People who want to keep fit at home, in a heated spare room or living room, need a machine that works legs and arms together without jolting the knees. The product is an elliptical exercise trainer for one standing adult. The user steps on, strides forwards or backwards, and either works the arms along with the legs or holds on to something still. The effort must be adjustable from the standing position without breaking stride, and nothing that sets it may wear away. The user wants to see time, speed and pulse, and to have a drink and a tablet within reach.

The machine stands on floors that aren't quite flat, gets dripped on with sweat, and has to work away from a wall socket. One person must be able to roll it aside after use. Children and pets may be in the room, so fingers near the moving parts matter.

It leaves the factory partly assembled, and the buyer finishes it with hand tools. The maker builds home fitness machines, buys bars and tubes only in stock sections, and wants moulding tools with few moving cores.

| Target | Value |
|---|---|
| Yearly volume | 20,000 |
| User | up to 125 kg, all of it on one pedal |
| Stride, measured level at the pedal | 380 to 500 mm |
| Floor space, through the whole stride | 1,900 x 700 mm at most |
| Mass, ready for use | 75 kg at most |
| Gap between exposed parts that move past each other | 25 mm at least |
| Power | no wall socket |

The designer's answer:

**What one foot does to the machine**

The governing load is 125 kg on one pedal, or 1,230 N, repeated every stride. The user may also reverse at will, so every joint in the drive sees torque both ways. The stride fixes the crank: a radius of 225 mm gives about 450 mm of travel before the linkage alters it.

**Where the crank goes**

With the crank behind the user, pedals and drive stand end to end. The pedals sweep 438 mm and are about 390 mm long, and the drive's housing is 618 mm across. That uses 1,446 of the 1,900 mm and leaves 454 mm for levers whose lower ends sweep some 540 mm with their covers. So the crank goes in front, under the console, where an upright is needed anyway.

**Keeping the foot from rocking**

The simplest linkage fixes the pedal to an arm that runs from the crank pin to a roller on a track. That arm is 874 mm long and tilts through 31 degrees each turn, and the foot would tilt with it. I add a second arm. It turns on the roller arm 245 mm from the roller, and its front end is pinned to the lower end of the arm lever. The pedal then tilts through only about 15 degrees. Handle and leg form one lever, so the arms come along without another mechanism. Two grips fixed to the upright serve users who want to hold still, and they carry the pulse contacts.

**Sizing the arms**

The pedal's centre is 350 mm behind its joint, so the pedal arm bends with 1,230 x 0.35 = 430 N·m. Square tube of 38 x 38 x 3 mm has a section modulus of about 3.9 cm³, which gives 109 MPa. The joint carries 1,230 x 972/622 = 1,920 N into the roller arm and bends it with 339 N·m, or 86 MPa. Both arms are S355.

A weld across the top or bottom of an arm would sit where the stress is highest. The joint's hub and axle are therefore welded to folded saddles, whose legs reach to within 1 mm of the arm's mid-height and are welded there.

The roller carries about 1,380 N with the arm level and up to about 1,550 N with it steep, 62 mm inboard of the arm. The joint's load acts about 23 mm outboard of it, because the leg stands further out. Together they twist the arm with up to 1,550 x 0.062 + 1,920 x 0.023 = 140 N·m. The leg takes a share, but I size the crank pin for all of it: the pin is 25 mm thick and carries the arm on two 6005 bearings.

**A track that steers the roller**

The roller's polyurethane tyre is waisted, and its rims straddle a half-round aluminium crown. This steers the roller without side rollers. The crown is extruded and lies on a steel rail all along, so it needn't act as a beam. A nylon guide hooks under the rail with 1.2 mm of play and stops the roller from lifting off.

**Carrying through the dead centres**

A flywheel on the crank shaft would turn too slowly. One belt stage from a 360 mm pulley to a 42 mm hub speeds it up about 8.5 times, so each kilogram stores some 70 times the energy. The wheel is 250 mm across and weighs about 7 kg with its ring. It is cast in iron and turned. A second stage would add a shaft, a belt and two bearings.

Full weight on a pedal puts 540 N on the crank pin and 121 N·m on the crank, or 670 N of belt pull. I estimate a preload of 450 N a span, still to be tested. An idler on the belt's back sets it with a jack screw. The pulley's web stands in the belt's plane, so the pull doesn't dish it; the rim has only 3 mm to the post.

There is no freewheel. Each crank arm has a key and a slit clamp with an M10 bolt, so reversing torque finds no play.

**Effort without wear**

A friction pad is simple, but it wears and its drag changes with heat. I use magnets that swing toward an aluminium ring on the flywheel and brake it by eddy currents without touching. A small worm-gear motor moves them and holds its place without current. Four D cells give 6 V for motor and console.

**A frame from stock tube**

A 60 x 60 x 2 mm beam runs from the rear cross foot to the front one. With the pedal at its foremost, 527 mm along a span of 1,470 mm, the rear foot carries 1,230 x 943/1,470 = 790 N. The frame then bends most under the roller, 655 mm along, with 790 x 0.655 = 517 N·m. Even if the beam took all of this alone, with the middle foot off the floor, it would see about 62 MPa. The post and upright are flat-oval tube, 100 x 50 mm, with the long side in the direction of the stride. The upright ends in a flange with four M10 screws, so it can travel loose. The two rear feet screw out by up to 18 mm for uneven floors. A rear handle and two front wheels are there for one person to roll the machine; the lift this takes has still to be worked out.

**How the pieces are made at 20,000 a year**

- Tubes are sawn, drilled or bent, then MIG welded and powder coated. Bearing seats are reamed after welding, because welding pulls them out of line.
- Brackets are stamped from one thickness each, deburred with brushes, because their raw edges can cut, and then folded.
- Shafts and pins are turned.
- Covers, pedals and pulley are injection moulded, with walls mostly of 2.5 to 3 mm and draft toward one parting. Most covers are split in halves that open without slides.
- Bearings, belt, motor, magnets, display, cells and screws are bought.

**Order of assembly**

1. Weld, ream and coat the frame; press in the bearings.
2. Fit shaft and pulley, brake, flywheel, belt and idler.
3. Fit cranks, shields, discs and roller arms, then the cross feet and base covers.
4. Bolt on the upright through the opening in the shields.
5. Hang levers and pedal arms; add handles, grips, covers and console.

**Check against the brief**

- **Volume:** the processes suit 20,000 a year; not costed.
- **User of 125 kg:** to be tested. Sums give 109 MPa in the pedal arm and about 100 MPa at the crank pin's shoulder. The 0.6 mm fillet there raises the stress, so the pin's fatigue must be worked out. Welds, mouldings and fatigue need a proof load and a life run.
- **Stride:** met, 438 mm at the pedal's centre, within 380 to 500; comfort for the knees is to be tried.
- **Floor space:** met, 1,690 x 620 mm, within 1,900 x 700.
- **Mass:** missed, 83.2 kg against 75. The full-length beam, the 3 mm arm walls, the saddles and the thick pins carry the rating. To reach 75 kg, 8.2 kg, and whatever the wider linkage and the roller hoods add, must come out of tube walls and flywheel, and strength and smoothness be proved again; or will the buyer take the extra mass?
- **Finger gaps:** missed. The open linkage leaves 9 to 17 mm between roller arm and crank disc, about 20 mm between roller arm and pedal arm ahead of their joint, about 13 mm from the crank pin's cap to the leg cover, 18 mm from roller arm to track cover and 17 mm from the middle joint's cap to the shield. In the leg cover the pedal arm swings through 27 degrees each turn. An opening that ended 19 mm lower at the top and 11 mm higher at the bottom would let it close to about 6 and 15 mm; this one keeps about 27 and 26 mm. The running gaps round the discs (4 mm), between disc and pin hub (3 mm), beside the pedal arms in these openings (4 mm) and beside the lever covers (2 mm) are also below 25 mm, and the rollers run on their tracks in the open. More room would widen the machine, and guards would add mass. Still, roller arms, pedal arms and levers must move outward until the linkage has its 25 mm, within the 80 mm of width left, and each roller needs a hood close down to its track; the crank pins and the levers' pivot axle must then be sized again. Will the buyer accept the gaps round discs, at pin hubs, beside pedal arms and lever covers, and under the hoods, which are too narrow for a finger?
- **Power:** met, four D cells; their life is to be tested.
- **Effort while striding, no wear:** met at the brake, whose magnets stay at least about 1.5 mm off the ring; the range of drag and the wear of the motor's gear and potentiometer are to be tested.
- **Sweat:** not shown; the speaker's open grille needs a membrane, and the coatings a corrosion test.
- **Readouts, drink and tablet:** their parts are drawn; readings and reach are to be tried.
- **Buyer's assembly:** steps 4 and 5 are mostly screwed together, and the grips are pushed on. The pulse contacts are glued, so they must go on in the factory; a trial with hand tools is due.

Other weak spots remain. Tightening the belt later means taking off both linkages, both discs, the covers on top of the shields and the right shield, which needs a hatch over the idler's screws. The shields and two covers have steep shut-offs in their moulds, to be eased or agreed with the toolmaker. The shields' deck holes, the bottle tray's screw holes and the discs' hooks need moving cores or a redesign. The roller and several covers keep sharp inside corners, which must be rounded.

The model that follows doesn't have the wider linkage and the roller hoods yet. These two, the other changes and sums above, the proof load and the life run hold up its release; the mass and the narrow gaps wait for the buyer's answer.

design.py (build123d, millimetres) builds the pieces and their assembly, and ends with product, the parts list, where each made piece names the folder of its shop programs. Its other words: bodies: what moves as one, the first standing still; joins: how the copies of a body hold; joints: a tree, each at 0 in the pose drawn; loops: pins that close a linkage; couples: gears, screws, belts and cables; cables: drawn only; order: each copy with the way it comes from, and how far; show: about six seconds of the product at work; limbs: a latch, tab or flap that bends as part of its piece; carries: the load of its use; yearly: how many are made in a year; spec: the ratings, loads, sizes and flows of such a product. Part 1 of 4:

FILE: design.py
"""Front-drive elliptical trainer. x forward, y to the user's left, z up; x = 0 at the rear stabilizer."""
from cmath import phase, rect
from functools import cache
from math import acos, asin, atan2, copysign, cos, degrees, hypot, radians, sin, sqrt, tan

from build123d import *


# A point of the side view is a complex number, x + z * 1j. An outline is a list of corners (x, y, radius).
RIGHT, LEFT = SIDES = (-1, 1)
CUT = Mode.SUBTRACT
WALL, THICK_WALL = 2.5, 3  # mouldings
SCREW_HOLE, PILOT, SMALL_PILOT = 4.5, 3.4, 2.3  # for tapping screws 4.2 and 2.9
PEG, PEG_PLAY, PRESS, SQUEEZE, DRIVER_HOLE = 4, 0.25, 0.08, 0.4, 10  # SQUEEZE is of rubber, a side

# Stock sections: width, height, wall, corner radius
OVAL, SQUARE = (100, 50, 2, 25), (38, 38, 2, 8)
BEAM, ARM_TUBE = (60, 60, 2, 4), (38, 38, 3, 8)  # the beam, and the wall of the arms
HALF = SQUARE[0] / 2

# Stabilizers
WHEELBASE, STABILIZER_Z, STABILIZER_HALF, STABILIZER_SCREW_Y = 1470, 35, 307, 69
CRUSH_TUBE = 15, 2
CAP_DEPTH, CAP_GRIP = 55, 25
FOOT_Y, MIDDLE_FOOT_X, FOOT_PAD, FOOT_PAD_T, FOOT_HOLE = 225, 720, (50, 60), 5, 20
LIFT_PATH, LIFT_TUBE, LIFT_BEND = [(-25, -142, 0), (-100, -96, 26), (-100, 96, 26), (-25, 142, 0)], (25, 1.5), 55
SADDLE_T, SADDLE_HALF, SADDLE_DEPTH, SADDLE_WIDTH = 4, 100, 44, 59.2
WHEEL_Y, WHEEL_D, WHEEL_WIDTH = 210, 50, 44
WHEEL_BRACKET_AT, WHEEL_BRACKET_SLOPE, WHEEL_BRACKET_WIDTH, WHEEL_BRACKET_T, WHEEL_HOLE = 8 + 67j, 24, 50, 2.5, (55, 34)

# Frame and tracks
RAIL_Y, RAIL_Z, RAIL_START, RAIL_END = 83, 94, 59, 788
REAR_PLATE_T, REAR_PLATE_HALF, REAR_PLATE_Z = 5, 104, (14, 116)
CROSS_X, CROSS_SCREW_Y = (764, 92), 44
BEAM_TOP, BEAM_START, BEAM_END = RAIL_Z - HALF, RAIL_START, WHEELBASE - OVAL[0] / 2 - SADDLE_T
TRACK_R, TRACK_CROWN, TRACK_X, TRACK_SKIRT, TRACK_LIP, TRACK_SCREW_X = 22, 28, (72, 786), 2, 16, (88, 770)
TRACK_TOP = RAIL_Z + TRACK_CROWN

# Post and upright; heights are along their axis, from the crank
CRANK, LEAN, PIVOT_S = 1268 + 375j, 16, 660
FLANGE_S, FLANGE_T, FLANGE_SIZE, FLANGE_BOLTS = 238, 8, (152, 80), (116, 44)
POST_FOOT = (BEAM_TOP - CRANK.imag) / cos(radians(LEAN))
PIVOT = CRANK + rect(PIVOT_S, radians(90 + LEAN))
PIVOT_TUBE, PIVOT_TUBE_HALF, PIVOT_BUSH = (30, 3.2), 122, (24, 14, 3, 22.5)  # bushing: seat, depth, flange, nose
WIRE_HOLE, WIRE_S, CLIP_AT = 12, 100, (52, 14)
HANDLEBAR_S, HANDLEBAR_Y, HANDLEBAR_BEND = 874, 8, 70
HANDLEBAR_SOCKET, SOCKET_HALF, SOCKET_DEPTH = (38, 2.9), 32, 20

# Drive
HOUSING_D, HOUSING_HALF, SHAFT_D, SHOULDER_D, COLLAR_D = 56, 34, 25, 30, 34
CRANK_IN, CRANK_OUT, CRANK_WIDTH, CRANK_TAIL, CRANK_SLIT, PINCH_X = 64, 84, 40, 34, 2, -23
KEY, KEY_SEAT, KEYWAY = (8, 7, 18), 4, 3.3  # DIN 6885 A; depths in shaft and arm
SHORT = 0.5  # an axle ends so far inside what its end screw clamps
PULLEY_D, PULLEY_IN, PULLEY_OUT, PULLEY_BOLTS_R, PULLEY_RIBS, PULLEY_MAGNET_R = 360, 28, 48, 42, 12, 105
PULLEY_FLANGE_D, PULLEY_FLANGE_T, PULLEY_CUP_R = 112, 4, 54
BELT_Y, BELT_RIBS, BELT_PITCH, BELT_T = 36, 6, 2.34, 3  # section PJ
FLYWHEEL, FLYWHEEL_D, FLYWHEEL_HALF, FLYWHEEL_RIM, FLYWHEEL_HUB_D, FLYWHEEL_HUB = 935 + 262j, 250, 16, 94, 42, (-36, 46)
RING_T, RING_PIN, RING_PINS, FLYWHEEL_BEARING_Y = 3, (4, 12), (60, 180, 300), 36
BRACKET_WIDTH, BRACKET_T = 104, 4
BRACKET_LEG = [(-42, 0, 0), (62, 0, 0), (62, 214, 20), (-24, 214, 22), (-42, 90, 50)]
IDLER, IDLER_D, IDLER_PIVOT, IDLER_LOCK, IDLER_T, JACK_Y = 984 + 313j, 45, 110, 60, 6, -35
MAGNET_GAP, MAGNET_T, MAGNET_ARC, MAGNETS = 2, 3, 10, 4  # the pull of the magnets takes up 0.5 of the gap
CARRIER_ARC, CARRIER_WIDTH, CARRIER_T, CARRIER_FLAT, CARRIER_EYE, CARRIER_CURL = (-85, -15), 30, 3, 5, 3.15, 270
CARRIER_RIB_H, CARRIER_RIB_ARC = 12, 56
CARRIER_R = FLYWHEEL_D / 2 + MAGNET_GAP + MAGNET_T
MOTOR, MOTOR_THROW, MOTOR_SCREWS, LINK_T = 1160 + 118j, 10, 47, 3
REED_S, REED_SCREWS = -PULLEY_MAGNET_R - 9, 9  # the magnets pass over one blade of the reed

# Linkage; "out" is the distance from the middle plane
CRANK_R, CRANK_ANGLE, PIN_D, JOURNAL_D = 225, 97.5, 25, 17
PIN_SEAT_D, PIN_COLLAR_D, PIN_FILLET = 28, 32, 0.6  # of the crank pin
HUB_D, HUB_IN, HUB_OUT, ROLLER_HUB_IN, LEVER_HUB = 48, 120, 170, 105, (130, 224)
ARM_OUT, HUB_LENGTH = (HUB_IN + HUB_OUT) / 2, HUB_OUT - HUB_IN
ROLLER_ARM, JOINT = 874, 245 + (HALF + HUB_D / 2) * 1j
ROLLER_D, ROLLER_IN, ROLLER_OUT, GUIDE_IN, GUIDE_HOOK = 76, 65, 101, 56, 78
ROLLER_WAIST, ROLLER_LAND, ROLLER_CORE_D = 64, 2, 57
ROLLER_WIDTH, ROLLER_Z = ROLLER_OUT - ROLLER_IN, TRACK_TOP + ROLLER_WAIST / 2
BUSH_D, BUSH_LENGTH, BUSH_FLANGE_D, BUSH_FLANGE = 35.05, 10, 42, 2
RUNNING, SEATED, END_PLAY, FLOAT, WASHER_T, CAP_SLEEVE = 0.09, 0.01, 0.2, 0.3, 4, (12, 8.2, 3)
RELIEF = 0.4, 2  # of a bearing seat, for the reamer: on the diameter, and wide
PEDAL_BOSS_D, PEDAL_BOSS_OUT = 52, 218
ARM_SADDLE_HALF, ARM_SADDLE_DEPTH, ARM_SADDLE_T = 32, 22, 4
PEDAL_JOINT = -622 - (HALF + PEDAL_BOSS_D / 2) * 1j
LEG_OUT, PEDAL_OUT, PEDAL_X, PEDAL_ARM_BEND = 238, 129, -972, 400
PEDAL_ARM_PATH = [(0, 0, LEG_OUT), (-428, 0, LEG_OUT), (-835, 0, PEDAL_OUT), (-1130, 0, PEDAL_OUT)]
PEDAL_PLATE, PEDAL_PLATE_T, PEDAL_SCREWS = (300, 140), 3, (240, 100)
PEDAL_PLAN = [(-186, -90, 22), (0, -108, 900), (182, -100, 24), (204, 0, 330), (182, 100, 24), (0, 108, 900), (-186, 90, 22), (-205, 0, 300)]
PEDAL_RIM, PEDAL_SLOPE, PEDAL_FLOOR, PEDAL_INSET, TREADS, TREAD_PITCH = 36, 4, 17, 17, 23, 15

# Levers: x runs down the leg from the pivot, y forward, z out
LEVER_OUT, FOOT_PIVOT, CLEVIS_X, CLEVIS_T = sum(LEVER_HUB) / 2, 811 - 15j, 745, 4
LEG_TUBE, LEG_BEND, LEG_PATH = (38, 2), 400, [(0, 0, LEVER_OUT), (250, 0, LEG_OUT), (CLEVIS_X, 0, LEG_OUT)]
CLEVIS_WIDTH = HUB_LENGTH + 2 * (BUSH_FLANGE + END_PLAY + CLEVIS_T)
CLEVIS_LEG = [(-26, 0, 0), (26, 0, 0), (26, 42, 20), (6, 92, 18), (-40, 92, 22), (-40, 46, 20), (-26, 24, 20)]
CLEVIS_PEGS, CLEVIS_WINDOW, LEG_COVER_JOINT = [(-17, 22), (17, 22)], ((0, 25), 18), 20
HANDLE_TUBE, HANDLE_BEND, HANDLE_PATH = (32, 1.5), 140, [(0, 0, LEVER_OUT), (-378, -315, 293), (-690, -48, 277)]
STUB_TUBE, STUB_END, HANDLE_START, HANDLE_SCREWS = (28.6, 6), 105, 34, (46, 88)
GRIP_D, GRIP_BORE, GRIP_LENGTH, PULSE_GRIP_LENGTH, GRIP_HEAD = 42, 31, 266, 190, 32
SENSOR_Z, SENSOR_HALF, SENSOR_CORNER, CONTACT_T, CONTACT_HALF = 77, 65, 4, 0.5, 60
CONTACT_EDGE = [(GRIP_D / 2, 6.5, 18), (18.2, 11.7, 1.1), (8, 11.5, 0)]  # half the section: crown, bend and leg
CONTACT_LEG_X, TERMINAL, SENSOR_SCREW_Z, SENSOR_HOLE = 14, (2.8, 12), 35, 10  # the terminal is a 2.8 x 0.5 blade

# Shields: sections of their tail are (tip, slope, length of the rounding, half width)
SHIELD_DRUM, SHIELD_OPENING, DECK_N, DECK_SLOPE = [(309, 0), (302, 60), (292, 88), (284, 94)], 286, 290, 22.5
SHIELD_BELLY = [(796 + 60j, 0, 130, 90), (799 + 205j, 2, 130, 90), (785 + 295j, 10, 120, 90), (752 + 392j, DECK_SLOPE, 100, 91)]
SHIELD_NOSE = (789 + 493j, DECK_SLOPE, 86, 86)
SKIRT_PLAN, SKIRT_Z, SKIRT_REAR = [(735, 0, 0), (797, 104, 60), (1376, 104, 45), (1412, 172, 4), (1468, 168, 12), (1504, 94, 60), (1522, 0, 0)], 18, 772
SKIRT_ROOF, SHIELD_SCREWS, SHIELD_SCREW_Z = [(185, 63), (100, 81), (88, 87), (45, 112), (0, 114)], (861, 1325), 45
DECK_SEAM, DECK_DRAFT = 38, 1
DECK_PEGS, DECK_HOLE, GROMMET_LIP, DECK_SCREW = [(-300, 58), (-120, 58), (60, 58)], 7, 1.5, (-69, 14)
SEAM_R, SEAM_ANGLES, SEAM_BOSS, SEAM_LUG_X, SEAM_LUG = 278, (75, 15, -35), (9, 18), -345, (8.4, 8)  # diameter and length
SEAM_LAP, DECK_SCREW_HOLE, SHIELD_BRACKET_WIDTH, SHIELD_BRACKET_T = 3, 5, 54.2, 2
SHIELD_COVER_TOP = (-386, 121, 82)
SHIELD_COVER, SHIELD_COVER_H, COLLAR_BASE, COLLAR_TOP, COLLAR_S = (-402, 126, 86), 11, (-68, 114, 45), (-57, 57, 32), 378
DISC_PROFILE, DISC_BOSS = [(282, CRANK_OUT), (281.5, 90), (262, 103), (193, 109), (180, 101)], (68, 117)
DISC_HOOKS, DISC_HOOK = (55, 160), (26, 2.4, 0.8)  # radii; width, thickness and barb

# Other covers
TRACK_COVER_Z, TRACK_COVER_HALF, TRACK_COVER_X, TRACK_COVER_WAIST = (76, 134), 113, (44, 112, 750, 792), 51.5
TRACK_COVER_DISH = 134, 746, 42
REAR_COVER_PLAN, REAR_COVER_Z, REAR_COVER_SCREW = [(-22, -140, 30), (104, -152, 14), (104, 152, 14), (-22, 140, 30)], (12, 74), (12, 122)
UPRIGHT_COVER, UPRIGHT_COVER_DEPTH, UPRIGHT_COVER_CONE = (66, -64, 74), {"front": (63, 52), "rear": (60, 10)}, (58, 52, 126)
UPRIGHT_COVER_SCREWS = {"front": (-8, 18), "rear": (-30, -46)}
TRAY_AT, TRAY_SLOPE, TRAY_HALF, TRAY_LIP, TRAY_CUP, TRAY_SCREWS = (-116, 55), 17, 64, 47, (48, 41, 74), (28, 25)
ARM_COVER_ROWS, ARM_SPOUTS = [(128, 52), (230, 46), (237, 39)], [(104, 21), (132, 24)]
ARM_COVER_PEGS, ARM_COVER_SCREWS, ARM_COVER_JOINT = (150, 204), [(-33, 143), (-33, 215)], -10
LEG_COVER_PLAN = [(688, -29, 14), (742, -35, 60), (785, -60, 30), (862, -60, 42), (862, 26, 38), (772, 42, 60), (688, 29, 14)]
LEG_COVER_DEPTH = 41.5

# Console: x to the user's right, y up its face, z toward the user
CONSOLE_AT, CONSOLE_SLOPE, CONSOLE_SEAM, CONSOLE_STEP, CONSOLE_BACK = 959 + 1405j, 45, -25, -20, -78
CONSOLE_PLAN, CONSOLE_PANEL = [(140, -174, 40), (140, 100, 24), (124, 112, 8), (124, 148, 30)], (120, -112, 144, 28)
CONSOLE_PAN, CONSOLE_PAN_DEPTH, CONSOLE_HUMP = (138, -172, 108, 38), 30, (96, -106, 145, 20)
WINDOW, LEDGE_Y, LEDGE_H, KEYPAD, KEYPAD_Y = (64, 105), -61, 20, (210, 30), -87
GRILLE_Y, GRILLE_PITCH, GRILLE_HOLE, GRILLE_ROWS, GRILLE_HALF, SPEAKER_Y = 73, 7.5, 4, 10, 110, 104
KEYS_Y, KEYS, KEY_HEIGHT = -138, [(-95, 24), (0, 154), (95, 24)], 14
KEY_SWITCHES, SWITCH_HEIGHT, KEY_GAP = {-95: 1, -52: 2, 0: 2, 52: 2, 95: 3}, 5, 0.4  # x of each switch, and its key
BOARD_SIZE, BOARD_CORNER, BOARD_Y, BOARD_TOP, BOARD_T = (224, 70), 4, -128, -31.7, 1.6
BOARD_SCREWS = [(x, y) for x in (-88, 0, 88) for y in (-156, -120)]
PLUG_Y, PLUGS = -100, {"battery": -88, "drive": -66, "display": -24, "keypad": -4, "pulse": 24, "audio": 56, "speaker": 86}
CONSOLE_SCREWS = [(x, y) for x in (-108, 108) for y in (-70, 56)]
MOUNT_SIZE, MOUNT_T, MOUNT_SCREWS = (110, 124), 3, (88, 90)
BATTERY_Y, BATTERY_WELL, BATTERY_FLOOR, DOOR_SCREW_X, CELL = 79, (148, 76), -40, 83.5, (34.2, 61.5)  # four D cells (IEC R20)
BATTERY_SCREW_X, BATTERY_LEADS_X, SOCKET_AT, PLUG_SLOT = 30, 69, (-80, -135), (16, 7)  # the slot passes a JST PH plug
HOLDER_HALF, CELL_SPRING, CELL_STUD = 69, 7, 3
TABLET_PANEL, TABLET_Z, TABLET_LIP, TABLET_LIP_Z = (116, 150, 274, 26), (-30, -17), (110, 154, 200, 22), 6
NECK_PANEL, NECK_SCREWS, TABLET_SCREWS = (88, 122, 215, 12), [(x, 131) for x in (-66, -22, 22, 66)], [(-60, 170), (60, 170)]
NECK_RIBS, NECK_RIB_Y, NECK_RIB_H = (-77, -44, 0, 44, 77), (127, 190), 12


def at(point, angle=0):
    """A frame on the middle plane: x at that angle in the side view, z toward the user's right."""
    return Pos(point.real, 0, point.imag) * Rot(90, 0, 0) * Rot(0, 0, angle)


def out(side, distance=0, x=0, y=0):
    """A place in such a frame, that far out on that side, with z outward."""
    return Pos(x, y, -side * distance) * Rot(90 + 90 * side, 0, 0)


def upright(point, angle=0):
    """A frame on the middle plane with y to the left, and x rising forward by angle."""
    return Pos(point.real, 0, point.imag) * Rot(0, -angle, 0)


def xy(point):
    return point.real, point.imag


def bearing_of(point):
    return degrees(phase(point))


def crossing(a, ra, b, rb):
    """The point at ra from a and rb from b, right of the line from a to b."""
    d = abs(b - a)
    return a + rect(ra, phase(b - a) - acos((ra * ra + d * d - rb * rb) / (2 * ra * d)))


def linkage(side):
    """The frames of crank, roller arm, pedal arm and lever on that side."""
    angle = CRANK_ANGLE + 90 + 90 * side
    pin = CRANK + rect(CRANK_R, radians(angle))
    slope = asin((pin.imag - ROLLER_Z) / ROLLER_ARM)
    roller = pin - rect(ROLLER_ARM, slope)
    joint = roller + JOINT * rect(1, slope)
    foot = crossing(joint, abs(PEDAL_JOINT), PIVOT, abs(FOOT_PIVOT))
    return (at(CRANK, angle), at(roller, degrees(slope)), at(foot, bearing_of((joint - foot) / PEDAL_JOINT)),
            at(PIVOT, bearing_of((foot - PIVOT) / FOOT_PIVOT)))


def carrier_eye(end):
    """The centre of the magnet carrier's pivot eye (0) or link eye (1), from the flywheel's axis."""
    return (CARRIER_R + CARRIER_T + CARRIER_EYE + CARRIER_FLAT * (2 * end - 1) * 1j) * rect(1, radians(CARRIER_ARC[end]))


CRANK_ARM_AT, ROLLER_ARM_AT, PEDAL_ARM_AT, LEVER_AT = (dict(zip(SIDES, frames)) for frames in zip(*map(linkage, SIDES)))
POST_AT, MAST_AT, DECK_AT = at(CRANK, 90 + LEAN), upright(CRANK, LEAN), upright(CRANK, DECK_SLOPE)
CONSOLE = upright(CONSOLE_AT, CONSOLE_SLOPE) * Rot(0, 0, -90)
CONSOLE_MITRE = CONSOLE_SLOPE - LEAN
CRANK_IN_CONSOLE = (CRANK - CONSOLE_AT) / rect(1, radians(CONSOLE_SLOPE))
UPRIGHT_TOP = (CONSOLE_BACK - MOUNT_T - CRANK_IN_CONSOLE.imag) / cos(radians(CONSOLE_MITRE))
MOUNT_Y = CRANK_IN_CONSOLE.real + UPRIGHT_TOP * sin(radians(CONSOLE_MITRE))
HANDLEBAR_PATH = [(HANDLEBAR_S, HANDLEBAR_Y, SOCKET_HALF - SOCKET_DEPTH), (HANDLEBAR_S, HANDLEBAR_Y, 116), (1019, 223, 176), (1203, 10, 159)]
CARRIER_PIVOT, CARRIER_TIP = FLYWHEEL + carrier_eye(0), FLYWHEEL + carrier_eye(1)
LINK_ANGLE, LINK_LENGTH = bearing_of(CARRIER_TIP - MOTOR), abs(CARRIER_TIP - MOTOR) - MOTOR_THROW
PEDAL_SKEW = atan2(LEG_OUT - PEDAL_OUT, PEDAL_ARM_PATH[1][0] - PEDAL_ARM_PATH[2][0])
PEDAL_SADDLE_OUT = LEG_OUT + (PEDAL_JOINT.real - PEDAL_ARM_PATH[1][0]) * tan(PEDAL_SKEW)
HANDLE_WAY, LEG_WAY = ((Vector(p[1]) - Vector(p[0])).normalized() for p in (HANDLE_PATH, LEG_PATH))
HANDLE_ANGLE = degrees(atan2(HANDLE_WAY.Y, HANDLE_WAY.X))
STUB_PLANE = Plane(HANDLE_PATH[0], x_dir=HANDLE_WAY, z_dir=Vector(0, 0, 1) - HANDLE_WAY * HANDLE_WAY.Z)
ARM_COVER_PLANE = Plane((0, 0, 0), x_dir=Vector(0, -1).rotate(Axis.Z, HANDLE_ANGLE / 2), z_dir=Vector(-1, 0).rotate(Axis.Z, HANDLE_ANGLE / 2))
ARM_COVER_DROP = tan(radians(90 + HANDLE_ANGLE / 2))


def rounded(points, radii, closed=False):
    """A wire through the points, each corner rounded by its radius."""
    points, turns = [Vector(p) for p in points], []
    for k, (p, r) in enumerate(zip(points, radii)):
        before, after = (p - points[k - 1]).normalized(), (points[(k + 1) % len(points)] - p).normalized()
        reach = r * tan(radians(before.get_angle(after)) / 2) if closed or 0 < k < len(points) - 1 else 0
        turns.append((p - before * reach, before, p + after * reach))
    edges = []
    for k, (start, way, end) in enumerate(turns):
        if (closed or k) and (start - turns[k - 1][2]).length > 1e-4:
            edges.append(Edge.make_line(turns[k - 1][2], start))
        if (end - start).length > 1e-4:
            edges.append(Edge.make_tangent_arc(start, way, end))
    return Wire(edges)


def outline(corners, inset=0, z=0):
    """The wire of corners that run counter-clockwise, moved in by inset."""
    plan, points, radii = [complex(x, y) for x, y, _ in corners], [], []
    for k, (p, (_, _, r)) in enumerate(zip(plan, corners)):
        before = p - plan[k - 1]
        turn = phase((plan[(k + 1) % len(plan)] - p) / before)
        points.append((*xy(p + rect(inset / cos(turn / 2), phase(before * 1j) + turn / 2)), z))
        radii.append(r and max(r - inset * copysign(1, turn), 0.5))
    return rounded(points, radii, closed=True)


def oblong(x0, x1, half, r=None):
    return [(x, y, half if r is None else r) for x, y in ((x0, -half), (x1, -half), (x1, half), (x0, half))]


def panel(half, y0, y1, r):
    return [(-half, y0, r), (half, y0, r), (half, y1, r), (-half, y1, r)]


def block(corners, low, high, wall=0, draft=2, edge=0, slope=0):
    """A drafted block with a rounded top edge, its top sloping about y. With wall: the room inside it, open below."""
    top = Plane(upright(high * 1j, slope)).offset(-wall)
    levels = low - bool(wall), high + 25 if slope else high - wall
    with BuildPart() as body:
        add(Solid.make_loft([outline(corners, wall + (z - low) * tan(radians(draft)), z) for z in levels], ruled=True))
        if slope:
            split(bisect_by=top, keep=Keep.BOTTOM)
        if edge > wall:
            fillet(body.faces().filter_by(top).sort_by(Axis.Z)[-1].edges(), edge - wall)
    return body.part


def turned(profile):
    """A body about z from its (radius, z) points."""
    with BuildPart() as body:
        with BuildSketch(Plane.XZ):
            Polygon(*profile, align=None)
        revolve(axis=Axis.Z)
    return body.part


def section(size, hollow=True, gap=0):
    """A stock section: (diameter, wall) or (width, height, wall, radius)."""
    with BuildSketch() as face:
        for inset, mode in [(-gap, Mode.ADD), (size[1 if len(size) == 2 else 2], CUT)][:1 + hollow]:
            if len(size) == 2:
                Circle(size[0] / 2 - inset, mode=mode)
            else:
                add(Face(outline(oblong(-size[0] / 2, size[0] / 2, size[1] / 2, size[3]), inset)), mode=mode)
    return face.face()


def tube(size, start, end, **kind):
    """A length of that section along x, its width along y."""
    return Solid.extrude(Plane.YZ.offset(start) * section(size, **kind), (end - start, 0, 0))

def bent(size, points, radius):
    start = Plane(points[0], z_dir=Vector(points[1]) - Vector(points[0]))
    if len(size) == 4:
        start = Plane(start.origin, x_dir=(0, 1, 0), z_dir=start.z_dir)
    return Solid.sweep(start * section(size), rounded(points, [radius] * len(points)))


def shortened(points, start=0, end=0):
    a, b, c, d = (Vector(points[k]) for k in (0, 1, -2, -1))
    return [tuple(a + (b - a).normalized() * start), *points[1:-1], tuple(d + (c - d).normalized() * end)]


def grip_place(path, length, side):
    """Where a grip of that length sits on the end of a handle's path."""
    a, b = (Vector(x, side * -y, z) for x, y, z in path[-2:])
    way = (b - a).normalized()
    return Plane(b - way * length, x_dir=way.cross(Vector(0, 0, side)), z_dir=way).location

def channel(leg, width, thick):
    """A U of sheet: its web at y = 0, its two legs of that outline width apart along z."""
    with BuildPart() as body:
        with BuildSketch(Plane.YZ), Locations((300, 0)):
            RectangleRounded(600, width, 2 * thick)
            RectangleRounded(600 - 2 * thick, width - 2 * thick, thick, mode=CUT)
        extrude(amount=300, both=True)
        extrude(Face(outline(leg)), amount=width, both=True, mode=Mode.INTERSECT)
    return body.part


def handed(piece, side, about=Plane.XZ):
    return piece if side == RIGHT else piece.mirror(about)


# Features, added to the piece in work at its current locations

def rod(d, start, end, mode=Mode.ADD, draft=0):
    """A cylinder along z, d across at start, widening toward end by draft."""
    height = abs(end - start)
    with Locations(Pos(0, 0, (start + end) / 2) * Rot(180 * (end < start), 0, 0)):
        Cone(d / 2, d / 2 + height * tan(radians(draft)), height, mode=mode) if draft else Cylinder(d / 2, height, mode=mode)


def slab(xs, ys, zs, mode=Mode.ADD):
    with Locations((sum(xs) / 2, sum(ys) / 2, sum(zs) / 2)):
        Box(*(abs(b - a) for a, b in (xs, ys, zs)), mode=mode)


def holes(points, d):
    with Locations(*points):
        Hole(d / 2)


def boss(tip, root, bore=PILOT):
    """A hollow screw boss from a wall at root."""
    rod(max(bore + 4.4, 2.5 * bore), tip, root + copysign(1, root - tip), draft=0.6)
    rod(bore + 0.1, tip, root, CUT, draft=-0.55)


def peg(tip, shoulder, root, d=PEG - PEG_PLAY):
    """A locating peg, on a stand-off from a wall at root."""
    rod(d + 1.4, shoulder, root + copysign(1, root - tip), draft=0.6)
    rod(d, tip, shoulder)


def well(floor, mouth, wall=WALL, d=10):
    """A sunk seat for a screw head, from the outer face at mouth."""
    way = copysign(1, mouth - floor)
    rod(d + 2 * wall, floor, mouth - way * wall / 2, draft=1)
    rod(d, floor + way * wall, mouth + way * 3, CUT, draft=1)
    rod(SCREW_HOLE, floor, floor + way * wall, CUT)


def rib(length, low, high, width=1.8):
    """A drafted rib along x, its free edge at low."""
    spread = abs(high - low) * tan(radians(0.7))
    add(Solid.make_loft([outline(oblong(-length / 2, length / 2, width / 2, 0), inset, z) for inset, z in ((0, low), (-spread, high))], ruled=True))


# Frame

def make_rail():
    with BuildPart() as rail:
        add(tube(SQUARE, RAIL_START, RAIL_END))
        with Locations(*[(x, 0) for x in TRACK_SCREW_X]):
            rod(PILOT, 0, HALF, CUT)
    return rail.part


def make_cross_tube():
    with BuildPart() as cross:
        add(tube(SQUARE, HALF - RAIL_Y, RAIL_Y - HALF))
        with Locations(*[(s * CROSS_SCREW_Y, 0) for s in SIDES]):
            rod(SCREW_HOLE, 0, HALF, CUT)
            rod(DRIVER_HOLE, 0, -HALF, CUT)
    return cross.part


def make_beam():
    with BuildPart() as beam:
        add(tube(BEAM, BEAM_START, BEAM_END))
        with Locations(*[(MOTOR.real + s * MOTOR_SCREWS, 0) for s in SIDES]):
            rod(PILOT, 0, BEAM[1], CUT)
        with Locations((MIDDLE_FOOT_X, 0)):
            rod(FOOT_HOLE, 0, -BEAM[1], CUT)
        holes([at(x) for x in SHIELD_SCREWS], PILOT)
    return beam.part


def make_foot_pad():
    """It leads the load of the middle foot into the beam's side walls."""
    with BuildPart() as pad:
        with BuildSketch():
            RectangleRounded(*FOOT_PAD, 5)
            Circle(4.5, mode=CUT)
        extrude(amount=FOOT_PAD_T)
    return pad.part


def make_rear_plate():
    with BuildPart() as plate:
        extrude(Face(outline(panel(REAR_PLATE_HALF, *REAR_PLATE_Z, 6))), amount=REAR_PLATE_T)
        holes([(s * STABILIZER_SCREW_Y, STABILIZER_Z) for s in SIDES], 11)
    return plate.part


SADDLE_LEG = [(-SADDLE_HALF, 0, 0), (SADDLE_HALF, 0, 0), (SADDLE_HALF, SADDLE_DEPTH, 8), (-SADDLE_HALF, SADDLE_DEPTH, 8)]


def make_saddle():
    with BuildPart() as saddle:
        add(channel(SADDLE_LEG, SADDLE_WIDTH, SADDLE_T))
        holes([at(s * STABILIZER_SCREW_Y) for s in SIDES], 11)
    return saddle.part


def make_post():
    with BuildPart() as post:
        add(tube(OVAL, POST_FOOT - 30, FLANGE_S - FLANGE_T))
        split(bisect_by=Plane((POST_FOOT, 0, 0), z_dir=Vector(1, 0).rotate(Axis.Z, -LEAN)))
        Hole(HOUSING_D / 2 + 0.1)
        with Locations(*[(REED_S + s * REED_SCREWS, 0) for s in SIDES]):
            rod(2.4, 0, OVAL[1], CUT)
        with Locations((WIRE_S, 0)):
            rod(WIRE_HOLE, 0, -OVAL[1], CUT)
    return post.part


def make_flange():
    with BuildPart() as flange:
        with BuildSketch():
            RectangleRounded(*FLANGE_SIZE, 12)
            Circle(WIRE_HOLE, mode=CUT)
            with GridLocations(*FLANGE_BOLTS, 2, 2):
                Circle(5.5, mode=CUT)
        extrude(amount=FLANGE_T)
    return flange.part


@cache
def make_hub(length, d=HUB_D, seat=35, depth=10):
    """A tube with a relieved seat for a ball bearing (6003, or 6005 at the crank) in each end."""
    with BuildPart() as hub:
        rod(d, 0, length)
        Hole(seat / 2 - 2)
        for end, way in ((0, 1), (length, -1)):
            rod(seat - SEATED, end, end + way * depth, CUT)
            rod(seat + RELIEF[0], end + way * (depth - RELIEF[1]), end + way * depth, CUT)
    return hub.part


def make_bushing_hub():
    return make_ring(HUB_D, 35 - SEATED, HUB_LENGTH)


def make_pin_hub():
    return make_hub(HUB_LENGTH, HOUSING_D, 47, 12)


def make_lever_hub():
    with BuildPart() as hub:
        add(make_hub(LEVER_HUB[1] - LEVER_HUB[0]))
        holes([at((y - LEVER_HUB[0]) * 1j) for y in ARM_COVER_PEGS], PEG)
    return hub.part


def make_crank_housing():
    return make_hub(2 * HOUSING_HALF, HOUSING_D, 47, 12)


BRACKET_AT = FLYWHEEL.real + BEAM_TOP * 1j
BRACKET_HOLES = [(xy(p - BRACKET_AT), d) for p, d in ((FLYWHEEL, 9), (IDLER - IDLER_PIVOT * 1j, 9), (IDLER - IDLER_LOCK * 1j, 9), (CARRIER_PIVOT, 6.4))]


def make_flywheel_bracket():
    with BuildPart() as bracket:
        add(channel(BRACKET_LEG, BRACKET_WIDTH, BRACKET_T))
        for point, d in BRACKET_HOLES:
            holes([point], d)
    return bracket.part


SHIELD_BRACKET_TOP = DECK_N - THICK_WALL - 0.4
SHIELD_BRACKET_LEG = [(x + DECK_SCREW[0], y, r) for x, y, r in ((-13, 0, 0), (13, 0, 0), (13, 68, 8), (92, 68, 6), (92, 90, 6), (-13, 90, 20))]


def make_shield_bracket():
    """Its legs reach under the flange to the post; the deck of both shields is screwed to its web."""
    with BuildPart() as bracket:
        add(channel(SHIELD_BRACKET_LEG, SHIELD_BRACKET_WIDTH, SHIELD_BRACKET_T))
        holes([at(DECK_SCREW[0] + s * DECK_SCREW[1] * 1j) for s in SIDES], PILOT)
    return bracket.part


def track_section():
    """A half-round crown on the rail, with a skirt on its outer side."""
    with BuildSketch() as crown:
        with Locations((0, TRACK_CROWN - TRACK_R)):
            Circle(TRACK_R)
            Rectangle(2 * TRACK_R, TRACK_CROWN - TRACK_R + TRACK_SKIRT, align=(Align.CENTER, Align.MAX))
        RectangleRounded(SQUARE[0] + 0.4, SQUARE[1], SQUARE[3], mode=CUT)
        split(bisect_by=Plane.YZ.offset(TRACK_LIP), keep=Keep.BOTTOM)
        split(bisect_by=Plane.XZ.offset(TRACK_SKIRT), keep=Keep.BOTTOM)
        fillet([v for v in crown.vertices() if v.Y < 0 or v.X > TRACK_LIP - 0.1], 1)
    return crown.face()


def make_track():
    with BuildPart() as track:
        extrude(Plane.YZ.offset(TRACK_X[0]) * track_section(), amount=TRACK_X[1] - TRACK_X[0], dir=(1, 0, 0))
        holes([(x, 0) for x in TRACK_SCREW_X], SCREW_HOLE)
    return track.part


# Stabilizers: x across the machine

def make_stabilizer(rear):
    with BuildPart() as stabilizer:
        add(tube(OVAL, -STABILIZER_HALF, STABILIZER_HALF))
        holes([at(s * STABILIZER_SCREW_Y) for s in SIDES], CRUSH_TUBE[0] + 0.2)
        if rear:
            with Locations(*[(s * FOOT_Y, 0) for s in SIDES]):
                rod(9, 0, -OVAL[1], CUT)
            with Locations(*[(s * REAR_COVER_SCREW[1], -REAR_COVER_SCREW[0]) for s in SIDES]):
                rod(SCREW_HOLE, 0, OVAL[1], CUT)
                rod(DRIVER_HOLE, 0, -OVAL[1], CUT)
    return stabilizer.part


def make_crush_tube():
    return tube(CRUSH_TUBE, 0, OVAL[0])


def make_lift_handle():
    with BuildPart() as handle:
        add(bent(LIFT_TUBE, LIFT_PATH, LIFT_BEND))
        holes([at(LIFT_PATH[0][0])], OVAL[1])
    return handle.part


def wheel_bracket_leg():
    """Its rear edge lies on the stabilizer."""
    local = lambda p: xy(((p - WHEEL_BRACKET_AT) / rect(1, radians(WHEEL_BRACKET_SLOPE))).conjugate())
    top, front = (STABILIZER_Z + OVAL[1] / 2) * 1j, OVAL[0] / 2
    heel = (WHEEL_BRACKET_AT - top).imag / cos(radians(WHEEL_BRACKET_SLOPE))
    return [(0, 0, 0), (57, 0, 0), (57, 10, 4), (71, 24, 14), (71, 50, 14), (*local(front + (STABILIZER_Z - 4) * 1j), 1.5), (*local(front + top), OVAL[3]), (0, heel, 0)]


def make_wheel_bracket():
    with BuildPart() as bracket:
        add(channel(wheel_bracket_leg(), WHEEL_BRACKET_WIDTH, WHEEL_BRACKET_T))
        holes([WHEEL_HOLE], 10.5)
    return bracket.part


# Drive

CRANK_MID = (CRANK_IN + CRANK_OUT) / 2
PINCH_AT = Pos(PINCH_X, CRANK_WIDTH / 2, CRANK_MID) * Rot(-90, 0, 0)
TAP_DEPTH = 24  # the M8 hole in the end of each axle
BRACKET_IN = BRACKET_WIDTH / 2 - BRACKET_T
SPACERS = {"sleeve": (30, 2, CRANK_IN - HOUSING_HALF), "crank": (30, 2, 2 * (HOUSING_HALF - 12)), "hub": (30, 2, HUB_LENGTH - 24),
           "roller": (22, 2, HUB_OUT - ROLLER_HUB_IN - 20), "axle": (17, 2.4, BRACKET_IN - FLYWHEEL_BEARING_Y),
           "flywheel": (17, 2.4, 2 * (FLYWHEEL_BEARING_Y - 8))}  # diameter, wall, length
PEDAL_AXLE_IN, PEDAL_BOSS_IN = HUB_IN - BUSH_FLANGE - END_PLAY, HUB_OUT + BUSH_FLANGE + END_PLAY

# The steps of the turned axles: diameter, from, to
CRANK_SHAFT = [(SHAFT_D, 2 * SHORT - CRANK_OUT, HOUSING_HALF), (SHOULDER_D, HOUSING_HALF, PULLEY_OUT + PULLEY_FLANGE_T),
               (COLLAR_D, PULLEY_OUT + PULLEY_FLANGE_T, CRANK_IN), (SHAFT_D, CRANK_IN, CRANK_OUT - SHORT)]
CRANK_PIN = [(PIN_SEAT_D, CRANK_IN, CRANK_OUT), (PIN_COLLAR_D, CRANK_OUT, HUB_IN), (PIN_D, HUB_IN, HUB_OUT - SHORT)]
FLYWHEEL_AXLE, PIVOT_AXLE = [(12, SHORT - BRACKET_IN, BRACKET_IN - SHORT)], [(JOURNAL_D, -LEVER_HUB[1], LEVER_HUB[1])]
ROLLER_AXLE = [(JOURNAL_D, GUIDE_IN - END_PLAY, ROLLER_OUT), (22, ROLLER_OUT, ROLLER_HUB_IN), (JOURNAL_D, ROLLER_HUB_IN, HUB_OUT - SHORT)]
PEDAL_AXLE = [(PIN_D - RUNNING, PEDAL_AXLE_IN, PEDAL_BOSS_IN), (PEDAL_BOSS_D, PEDAL_BOSS_IN, PEDAL_BOSS_OUT)]
CLEVIS_PIN = [(PIN_D - RUNNING, CLEVIS_T - CLEVIS_WIDTH / 2, CLEVIS_WIDTH / 2 - CLEVIS_T)]


def shaft(steps, ends=(1, 1)):
    """A turned axle from its steps (diameter, from z, to z), chamfered, and tapped M8 at the ends named."""
    with BuildPart() as axle:
        for step in steps:
            rod(*step)
        chamfer([axle.edges().filter_by(GeomType.CIRCLE).sort_by(Axis.Z)[k] for k in (0, -1)], 0.5)
        for tapped, z, way in zip(ends, (steps[0][1], steps[-1][2]), (1, -1)):
            if tapped:
                rod(8, z, z + way * TAP_DEPTH, CUT)
    return axle.part


KEY_AT = Pos(SHAFT_D / 2 - KEY_SEAT, 0, CRANK_OUT - END_PLAY - KEY[2] / 2) * Rot(0, 90, 0)


def make_crank_shaft():
    """A key seat runs out at each end; the two are half a turn apart."""
    with BuildPart() as crank_shaft:
        add(shaft(CRANK_SHAFT))
        with BuildSketch(KEY_AT, Rot(0, 180, 0) * KEY_AT), Locations((-KEY[2] / 2, 0)):
            SlotOverall(2 * KEY[2], KEY[0])
        extrude(amount=KEY[1], mode=CUT)
    return crank_shaft.part


@cache
def make_ring(d, bore, length):
    with BuildPart() as ring:
        rod(d, 0, length)
        Hole(bore / 2)
    return ring.part


def make_spacer(kind):
    """A tube that bears on the inner rings of ball bearings."""
    d, wall, length = SPACERS[kind]
    return make_ring(d, d - 2 * wall, length)


def make_pulley_flange():
    with BuildPart() as flange:
        add(make_ring(PULLEY_FLANGE_D, SHOULDER_D + 0.2, PULLEY_FLANGE_T))
        with PolarLocations(PULLEY_BOLTS_R, 4, 45):
            Hole(4.5)
    return flange.part


def make_crank_arm():
    """Its tail is slit; a pinch bolt clamps it on the shaft and its key."""
    with BuildPart() as arm:
        slab((-CRANK_TAIL, CRANK_R + CRANK_WIDTH / 2), (-CRANK_WIDTH / 2, CRANK_WIDTH / 2), (CRANK_IN, CRANK_OUT))
        Hole(SHAFT_D / 2)
        slab((0, SHAFT_D / 2 + KEYWAY), (-KEY[0] / 2, KEY[0] / 2), (CRANK_IN, CRANK_OUT), CUT)
        slab((-CRANK_TAIL, 0), (-CRANK_SLIT / 2, CRANK_SLIT / 2), (CRANK_IN, CRANK_OUT), CUT)
        holes([(CRANK_R, 0)], PIN_SEAT_D)
        with Locations(PINCH_AT):
            rod(11, 0, -CRANK_WIDTH / 2, CUT)
            rod(10, 0, -CRANK_WIDTH, CUT)
    return arm.part


def make_crank_pin():
    with BuildPart() as pin:
        add(shaft(CRANK_PIN, ends=(0, 1)))
        fillet(pin.edges().filter_by_position(Axis.Z, HUB_IN, HUB_IN).sort_by(SortBy.RADIUS)[0], PIN_FILLET)
    return pin.part


FLYWHEEL_R, FLYWHEEL_SHOULDER, FLYWHEEL_BORE, GROOVE_DEPTH = FLYWHEEL_D / 2 - RING_T + PRESS / 2, FLYWHEEL_HALF + 4, 22, 2
RING_PIN_AT = [Rot(0, 0, angle) * Pos(FLYWHEEL_D / 2, 0) * Rot(0, -90, 0) for angle in RING_PINS]
GROOVES = [BELT_Y + (k - (BELT_RIBS - 1) / 2) * BELT_PITCH for k in range(BELT_RIBS)]


def flywheel_blank(stock=0):
    """Rim, web and hub, with stock where they are turned."""
    web, root, shoulder = 4.5, FLYWHEEL_HUB_D / 2 + 5, FLYWHEEL_SHOULDER
    half = lambda end: [(0, end + stock), (FLYWHEEL_HUB_D / 2 + stock * 1.2, end + stock), (FLYWHEEL_HUB_D / 2 + stock * 1.5, shoulder), (root - 1, shoulder - 2),
                        (root, web), (FLYWHEEL_RIM - 3, web), (FLYWHEEL_RIM, FLYWHEEL_HALF), (FLYWHEEL_R + stock, FLYWHEEL_HALF)]
    with BuildPart() as blank:
        with BuildSketch(Plane.XZ) as profile:
            Polygon(*half(FLYWHEEL_HUB[1]), (FLYWHEEL_R + stock * 1.2, 0), *[(r, -z) for r, z in half(-FLYWHEEL_HUB[0])[::-1]], align=None)
            fillet([v for v in profile.vertices() if abs(abs(v.Y) - web) < 0.01], 5)
        revolve(axis=Axis.Z)
    return blank.part


def make_flywheel():
    with BuildPart() as flywheel:
        add(flywheel_blank())
        Hole(FLYWHEEL_BORE / 2)
        for side in SIDES:  # seats for two bearings 6001
            rod(28 - SEATED, side * (FLYWHEEL_BEARING_Y - 8), side * BRACKET_WIDTH, CUT)
        r = FLYWHEEL_HUB_D / 2
        with Locations(*[(0, 0, z) for z in GROOVES]):  # 40 degree grooves for a PJ belt
            add(turned([(r - GROOVE_DEPTH, -0.2), (r + 0.2, -1), (r + 0.2, 1), (r - GROOVE_DEPTH, 0.2)]), mode=CUT)
        with Locations(*RING_PIN_AT):
            rod(RING_PIN[0], 0, RING_PIN[1] + 2, CUT)
    return flywheel.part


def make_brake_ring():
    # Three pins hold it when it is warm; their holes are really drilled through ring and flywheel together
    with BuildPart() as ring:
        rod(FLYWHEEL_D, -FLYWHEEL_HALF, FLYWHEEL_HALF)
        Hole(FLYWHEEL_D / 2 - RING_T)
        with Locations(*RING_PIN_AT):
            rod(RING_PIN[0], 0, RING_PIN[1], CUT)
    return ring.part


def make_flywheel_axle():
    return shaft(FLYWHEEL_AXLE)


IDLER_ARM = [(-14, 16, 14), (-27, -IDLER_LOCK, 30), (-13, -IDLER_PIVOT - 15, 14), (13, -IDLER_PIVOT - 15, 14), (27, -IDLER_LOCK, 30), (14, 16, 14)]
IDLER_SLOT = 22
JACK_SLOPE = (IDLER_ARM[0][0] - IDLER_ARM[1][0]) / (IDLER_ARM[0][1] - IDLER_ARM[1][1])
# The belt is tensioned by a screw that bears on the rear edge of the idler arm; z runs from its tip to its head
JACK_AT = at(IDLER) * Pos(IDLER_ARM[0][0] + JACK_SLOPE * (JACK_Y - IDLER_ARM[0][1]), JACK_Y, BRACKET_WIDTH / 2 + 5) * Rot(0, 0, -degrees(atan2(JACK_SLOPE, 1))) * Rot(0, -90, 0)


def make_idler_arm():
    with BuildPart() as arm:
        with BuildSketch():
            add(Face(outline(IDLER_ARM)))
            Circle(5.25, mode=CUT)
            with Locations((0, -IDLER_PIVOT)):
                Circle(4.5, mode=CUT)
            with Locations((0, -IDLER_LOCK)):
                SlotCenterToCenter(IDLER_SLOT, 10, mode=CUT)
        extrude(amount=IDLER_T)
    return arm.part


def make_magnet_carrier():
    """A strip rolled to the flywheel, with an eye curled at each end."""
    with BuildPart() as carrier:
        with BuildSketch(Plane.XZ), Locations((CARRIER_R + CARRIER_T / 2, 0)):
            Rectangle(CARRIER_T, CARRIER_WIDTH)
        arc = revolve(axis=Axis.Z, revolution_arc=CARRIER_ARC[1] - CARRIER_ARC[0], mode=Mode.PRIVATE)
        add(arc, rotation=(0, 0, CARRIER_ARC[0]))
        strip = Plane.XZ * Pos(CARRIER_R + CARRIER_T / 2, 0) * Face.make_rect(CARRIER_T, CARRIER_WIDTH)
        eye = Solid.revolve(strip, CARRIER_CURL, Axis((CARRIER_R + CARRIER_T + CARRIER_EYE, 0, 0), (0, 0, -1)))
        with Locations(Rot(0, 0, CARRIER_ARC[1]), Rot(0, 0, CARRIER_ARC[0]) * Rot(180, 0, 0)):
            add([Solid.extrude(strip, (0, CARRIER_FLAT, 0)), Pos(0, CARRIER_FLAT) * eye])
    return carrier.part


def carrier_rib_corners():
    half = radians(CARRIER_RIB_ARC / 2)
    edge = lambda r, way: [(*xy((r - 6j * way) * rect(1, -way * half)), 2), (r / cos(half), 0, r), (*xy((r + 6j * way) * rect(1, way * half)), 2)]
    return edge(CARRIER_R + CARRIER_T + CARRIER_RIB_H, 1) + edge(CARRIER_R + CARRIER_T, -1)

def make_carrier_rib():
    """Welded on edge to the carrier's back, it keeps the magnets' pull from bowing it."""
    with BuildPart() as stiffener:
        extrude(Face(outline(carrier_rib_corners())), amount=CARRIER_T)
    return stiffener.part


LINK_PLAN = oblong(-9, LINK_LENGTH + 9, 9, 8)


def make_link():
    with BuildPart() as link:
        extrude(Face(outline(LINK_PLAN)), amount=LINK_T)
        holes([(0, 0), (LINK_LENGTH, 0)], 6.2)
    return link.part

# Upright

def make_upright():
    with BuildPart() as mast:
        add(tube(OVAL, FLANGE_S + FLANGE_T, UPRIGHT_TOP + 50))
        split(bisect_by=Plane((UPRIGHT_TOP, 0, 0), z_dir=Vector(-1, 0).rotate(Axis.Z, CONSOLE_MITRE)))
        holes([(PIVOT_S, 0)], PIVOT_TUBE[0] + 0.2)
        holes([(HANDLEBAR_S, HANDLEBAR_Y)], HANDLEBAR_SOCKET[0] + 0.2)
        for half, way in (("front", 1), ("rear", -1)):
            with Locations(*[at(PIVOT_S + s) for s in UPRIGHT_COVER_SCREWS[half]]):
                rod(PILOT, 0, way * OVAL[0], CUT)
    return mast.part


def make_pivot_tube():
    (d, wall), (seat, depth, _, _), length = PIVOT_TUBE, PIVOT_BUSH, 2 * PIVOT_TUBE_HALF
    with BuildPart() as pivot:
        add(make_ring(d, d - 2 * wall, length))
        rod(seat - SEATED, 0, depth + 1, CUT)
        rod(seat - SEATED, length - depth - 1, length, CUT)
    return pivot.part


def pivot_bushing_profile():
    (seat, depth, flange, nose), bore, top = PIVOT_BUSH, JOURNAL_D + RUNNING, LEVER_HUB[0] - PIVOT_TUBE_HALF - FLOAT
    steps = [(bore, -depth), (seat + 0.05, -depth), (seat + 0.05, 0), (PIVOT_TUBE[0], 0), (PIVOT_TUBE[0], flange), (nose, flange), (nose, top), (bore, top)]
    return [(d / 2, z) for d, z in steps]


def make_pivot_bushing():
    return turned(pivot_bushing_profile())


def make_pivot_axle():
    return shaft(PIVOT_AXLE)


HANDLEBAR_TUBE_PATH = shortened(HANDLEBAR_PATH, end=GRIP_HEAD)


SENSOR_HOLES = [s * z for s in SIDES for z in (SENSOR_SCREW_Z, CONTACT_HALF - 1)]


def sensor_place(side):
    """The middle of the pulse sensors, in the handlebar."""
    return grip_place(HANDLEBAR_PATH, PULSE_GRIP_LENGTH, side) * Pos(0, 0, SENSOR_Z)


def make_handlebar_socket():
    """It passes through both walls of the upright, and takes a handlebar in each end."""
    d, wall = HANDLEBAR_SOCKET
    with BuildPart() as socket:
        add(make_ring(d, d - 2 * wall, 2 * SOCKET_HALF))
        with Locations(Pos(0, 0, SOCKET_HALF) * Rot(0, 90, 0)):
            rod(WIRE_HOLE, 0, d, CUT)
    return socket.part


def make_handlebar(side):
    with BuildPart() as handlebar:
        add(bent(HANDLE_TUBE, HANDLEBAR_TUBE_PATH, HANDLEBAR_BEND))
        with Locations(*[sensor_place(RIGHT) * Pos(0, 0, z) * Rot(0, 90, 0) for z in SENSOR_HOLES]):  # for screws and terminals
            rod(SENSOR_HOLE, -HANDLE_TUBE[0], HANDLE_TUBE[0], CUT)
    return handed(handlebar.part, side)


def make_console_plate():
    with BuildPart() as plate:
        with BuildSketch():
            RectangleRounded(*MOUNT_SIZE, 10)
            Circle(WIRE_HOLE, mode=CUT)
            with GridLocations(*MOUNT_SCREWS, 2, 2):
                Circle(SCREW_HOLE / 2, mode=CUT)
        extrude(amount=MOUNT_T)
    return plate.part


CONTACT_SECTION = [(x, -y, r) for x, y, r in CONTACT_EDGE[::-1]] + CONTACT_EDGE
SENSOR_PLAN = panel(CONTACT_EDGE[1][1], -SENSOR_HALF, SENSOR_HALF, SENSOR_CORNER)
SENSOR_PARTING = Plane.YZ.offset(CONTACT_EDGE[1][0] - 0.7)


@cache
def make_contact():
    """x outward. It is bonded on the carrier, with its long edges turned down over it; a blade at one end reaches into the handlebar."""
    (width, reach), top, r = TERMINAL, GRIP_D / 2, CONTACT_EDGE[1][2]
    blade = [(top - reach - 1, -CONTACT_HALF - r, 0), (top, -CONTACT_HALF - r, r), (top, 0, 0), (top - reach - 1, 0, 0)]
    with BuildPart() as contact:
        with BuildSketch():
            add(Face(outline(CONTACT_SECTION), [outline(CONTACT_SECTION, CONTACT_T)]))
            split(bisect_by=Plane.YZ.offset(CONTACT_LEG_X))
        extrude(amount=CONTACT_HALF, both=True)
        with BuildSketch(Plane.XZ):
            add(Face(outline(blade), [outline(blade, CONTACT_T)]))
            split(bisect_by=Plane.YZ.offset(top - reach))
            split(bisect_by=Plane.XZ.offset(CONTACT_HALF))
        extrude(amount=width / 2, both=True)
    return contact.part


@cache
def make_contact_carrier():
    """Two of them, end for end, are screwed to each other through the handlebar."""
    top, bar = GRIP_D / 2 - CONTACT_T, HANDLE_TUBE[0] / 2
    with BuildPart() as carrier:
        extrude(Face(outline(CONTACT_SECTION)), amount=SENSOR_HALF, both=True)
        extrude(SENSOR_PARTING * Face(outline(SENSOR_PLAN, 0.05)), amount=10, both=True, taper=1, mode=Mode.INTERSECT)
        extrude(Face(outline(CONTACT_SECTION, -1), [outline(CONTACT_SECTION, CONTACT_T)]), amount=CONTACT_HALF + 0.1, both=True, mode=CUT)
        rod(2 * bar, -SENSOR_HALF, SENSOR_HALF, CUT)
        extrude(Face(outline([(0, -8.5, 0), (top - 3, -7.5, 3), (top - 3, 7.5, 3), (0, 8.5, 0)])), amount=CONTACT_HALF - 7, both=True, mode=CUT)
        with Locations(Pos(0, 0, 1.3 - CONTACT_HALF) * Rot(0, 90, 0)):
            add(block(panel(2.6, -2.6, 2.6, 0.5), bar - 1, top + 1, draft=-1), mode=CUT)
        with Locations(Pos(0, 0, -SENSOR_SCREW_Z) * Rot(0, 90, 0)):
            boss(0, top - 3, SMALL_PILOT)
        with Locations(Pos(0, 0, SENSOR_SCREW_Z) * Rot(0, 90, 0)):
            rod(9, 0, top - 2, draft=0.6)
            rod(6, 2, top + 1, CUT, draft=0.6)
            rod(3.2, 0, 2, CUT)
    return carrier.part


# Levers and arms

@cache
def make_leg():
    with BuildPart() as leg:
        add(bent(LEG_TUBE, LEG_PATH, LEG_BEND))
        Hole(HUB_D / 2)
    return leg.part


def make_stub():
    with BuildPart() as stub:
        add(tube(STUB_TUBE, 0, STUB_END))
        holes([Rot(0, -degrees(asin(HANDLE_WAY.Z)), 0).inverse()], HUB_D)
        holes([at(x) for x in HANDLE_SCREWS], 6)
    return stub.part


HANDLE_TUBE_PATH = shortened(HANDLE_PATH, HANDLE_START, GRIP_HEAD)


def make_handle(side):
    with BuildPart() as handle:
        add(bent(HANDLE_TUBE, HANDLE_TUBE_PATH, HANDLE_BEND))
        with Locations(*[STUB_PLANE.location * at(x) for x in HANDLE_SCREWS]):
            rod(6.6, 0, -HANDLE_TUBE[0], CUT)
    return handed(handle.part, side)


CLEVIS_HOLES = [((FOOT_PIVOT.imag, FOOT_PIVOT.real - CLEVIS_X), 8.4), CLEVIS_WINDOW, *[(point, PEG) for point in CLEVIS_PEGS]]


def make_clevis():
    with BuildPart() as clevis:
        add(channel(CLEVIS_LEG, CLEVIS_WIDTH, CLEVIS_T))
        for point, d in CLEVIS_HOLES:
            holes([point], d)
    return clevis.part


def make_clevis_pin():
    return shaft(CLEVIS_PIN)


def make_roller_arm():
    with BuildPart() as arm:
        add(tube(ARM_TUBE, 0, ROLLER_ARM))
        Hole(HUB_D / 2)
        holes([(ROLLER_ARM, 0)], HOUSING_D)
    return arm.part


ARM_SADDLE_WIDTH = ARM_TUBE[0] + 0.2 + 2 * ARM_SADDLE_T
ARM_SADDLE_LEG = [(-ARM_SADDLE_HALF, 0, 0), (ARM_SADDLE_HALF, 0, 0), (ARM_SADDLE_HALF, ARM_SADDLE_DEPTH, 4), (-ARM_SADDLE_HALF, ARM_SADDLE_DEPTH, 4)]


def saddle_slot(d):
    """The width that seats a hub of diameter d, when it lies on the arm."""
    return round(2 * sqrt(ARM_SADDLE_T * (d - ARM_SADDLE_T)) + 0.5)


def make_arm_saddle(d, skew=0):
    """It straddles an arm and is welded to it only along its legs, where the arm bends least; hub or axle is welded into its slot."""
    with BuildPart() as saddle:
        add(channel(ARM_SADDLE_LEG, ARM_SADDLE_WIDTH, ARM_SADDLE_T))
        with Locations(Rot(0, degrees(skew), 0)):
            Box(saddle_slot(d), 4 * ARM_SADDLE_T, 2 * ARM_SADDLE_WIDTH, mode=CUT)
    return saddle.part


def make_roller_axle():
    return shaft(ROLLER_AXLE)


@cache
def make_bushing():
    with BuildPart() as bushing:
        rod(BUSH_FLANGE_D, 0, BUSH_FLANGE)
        rod(BUSH_D, -BUSH_LENGTH, 0)
        Hole(PIN_D / 2)
    return bushing.part


@cache
def make_pedal_arm():
    with BuildPart() as arm:
        add(bent(ARM_TUBE, PEDAL_ARM_PATH, PEDAL_ARM_BEND))
        Hole(HUB_D / 2)
    return arm.part


def make_pedal_axle():
    return shaft(PEDAL_AXLE)


def make_pedal_plate():
    with BuildPart() as plate:
        with BuildSketch():
            RectangleRounded(*PEDAL_PLATE, 15)
            with GridLocations(*PEDAL_SCREWS, 2, 2):
                Circle(3, mode=CUT)
        extrude(amount=PEDAL_PLATE_T)
    return plate.part
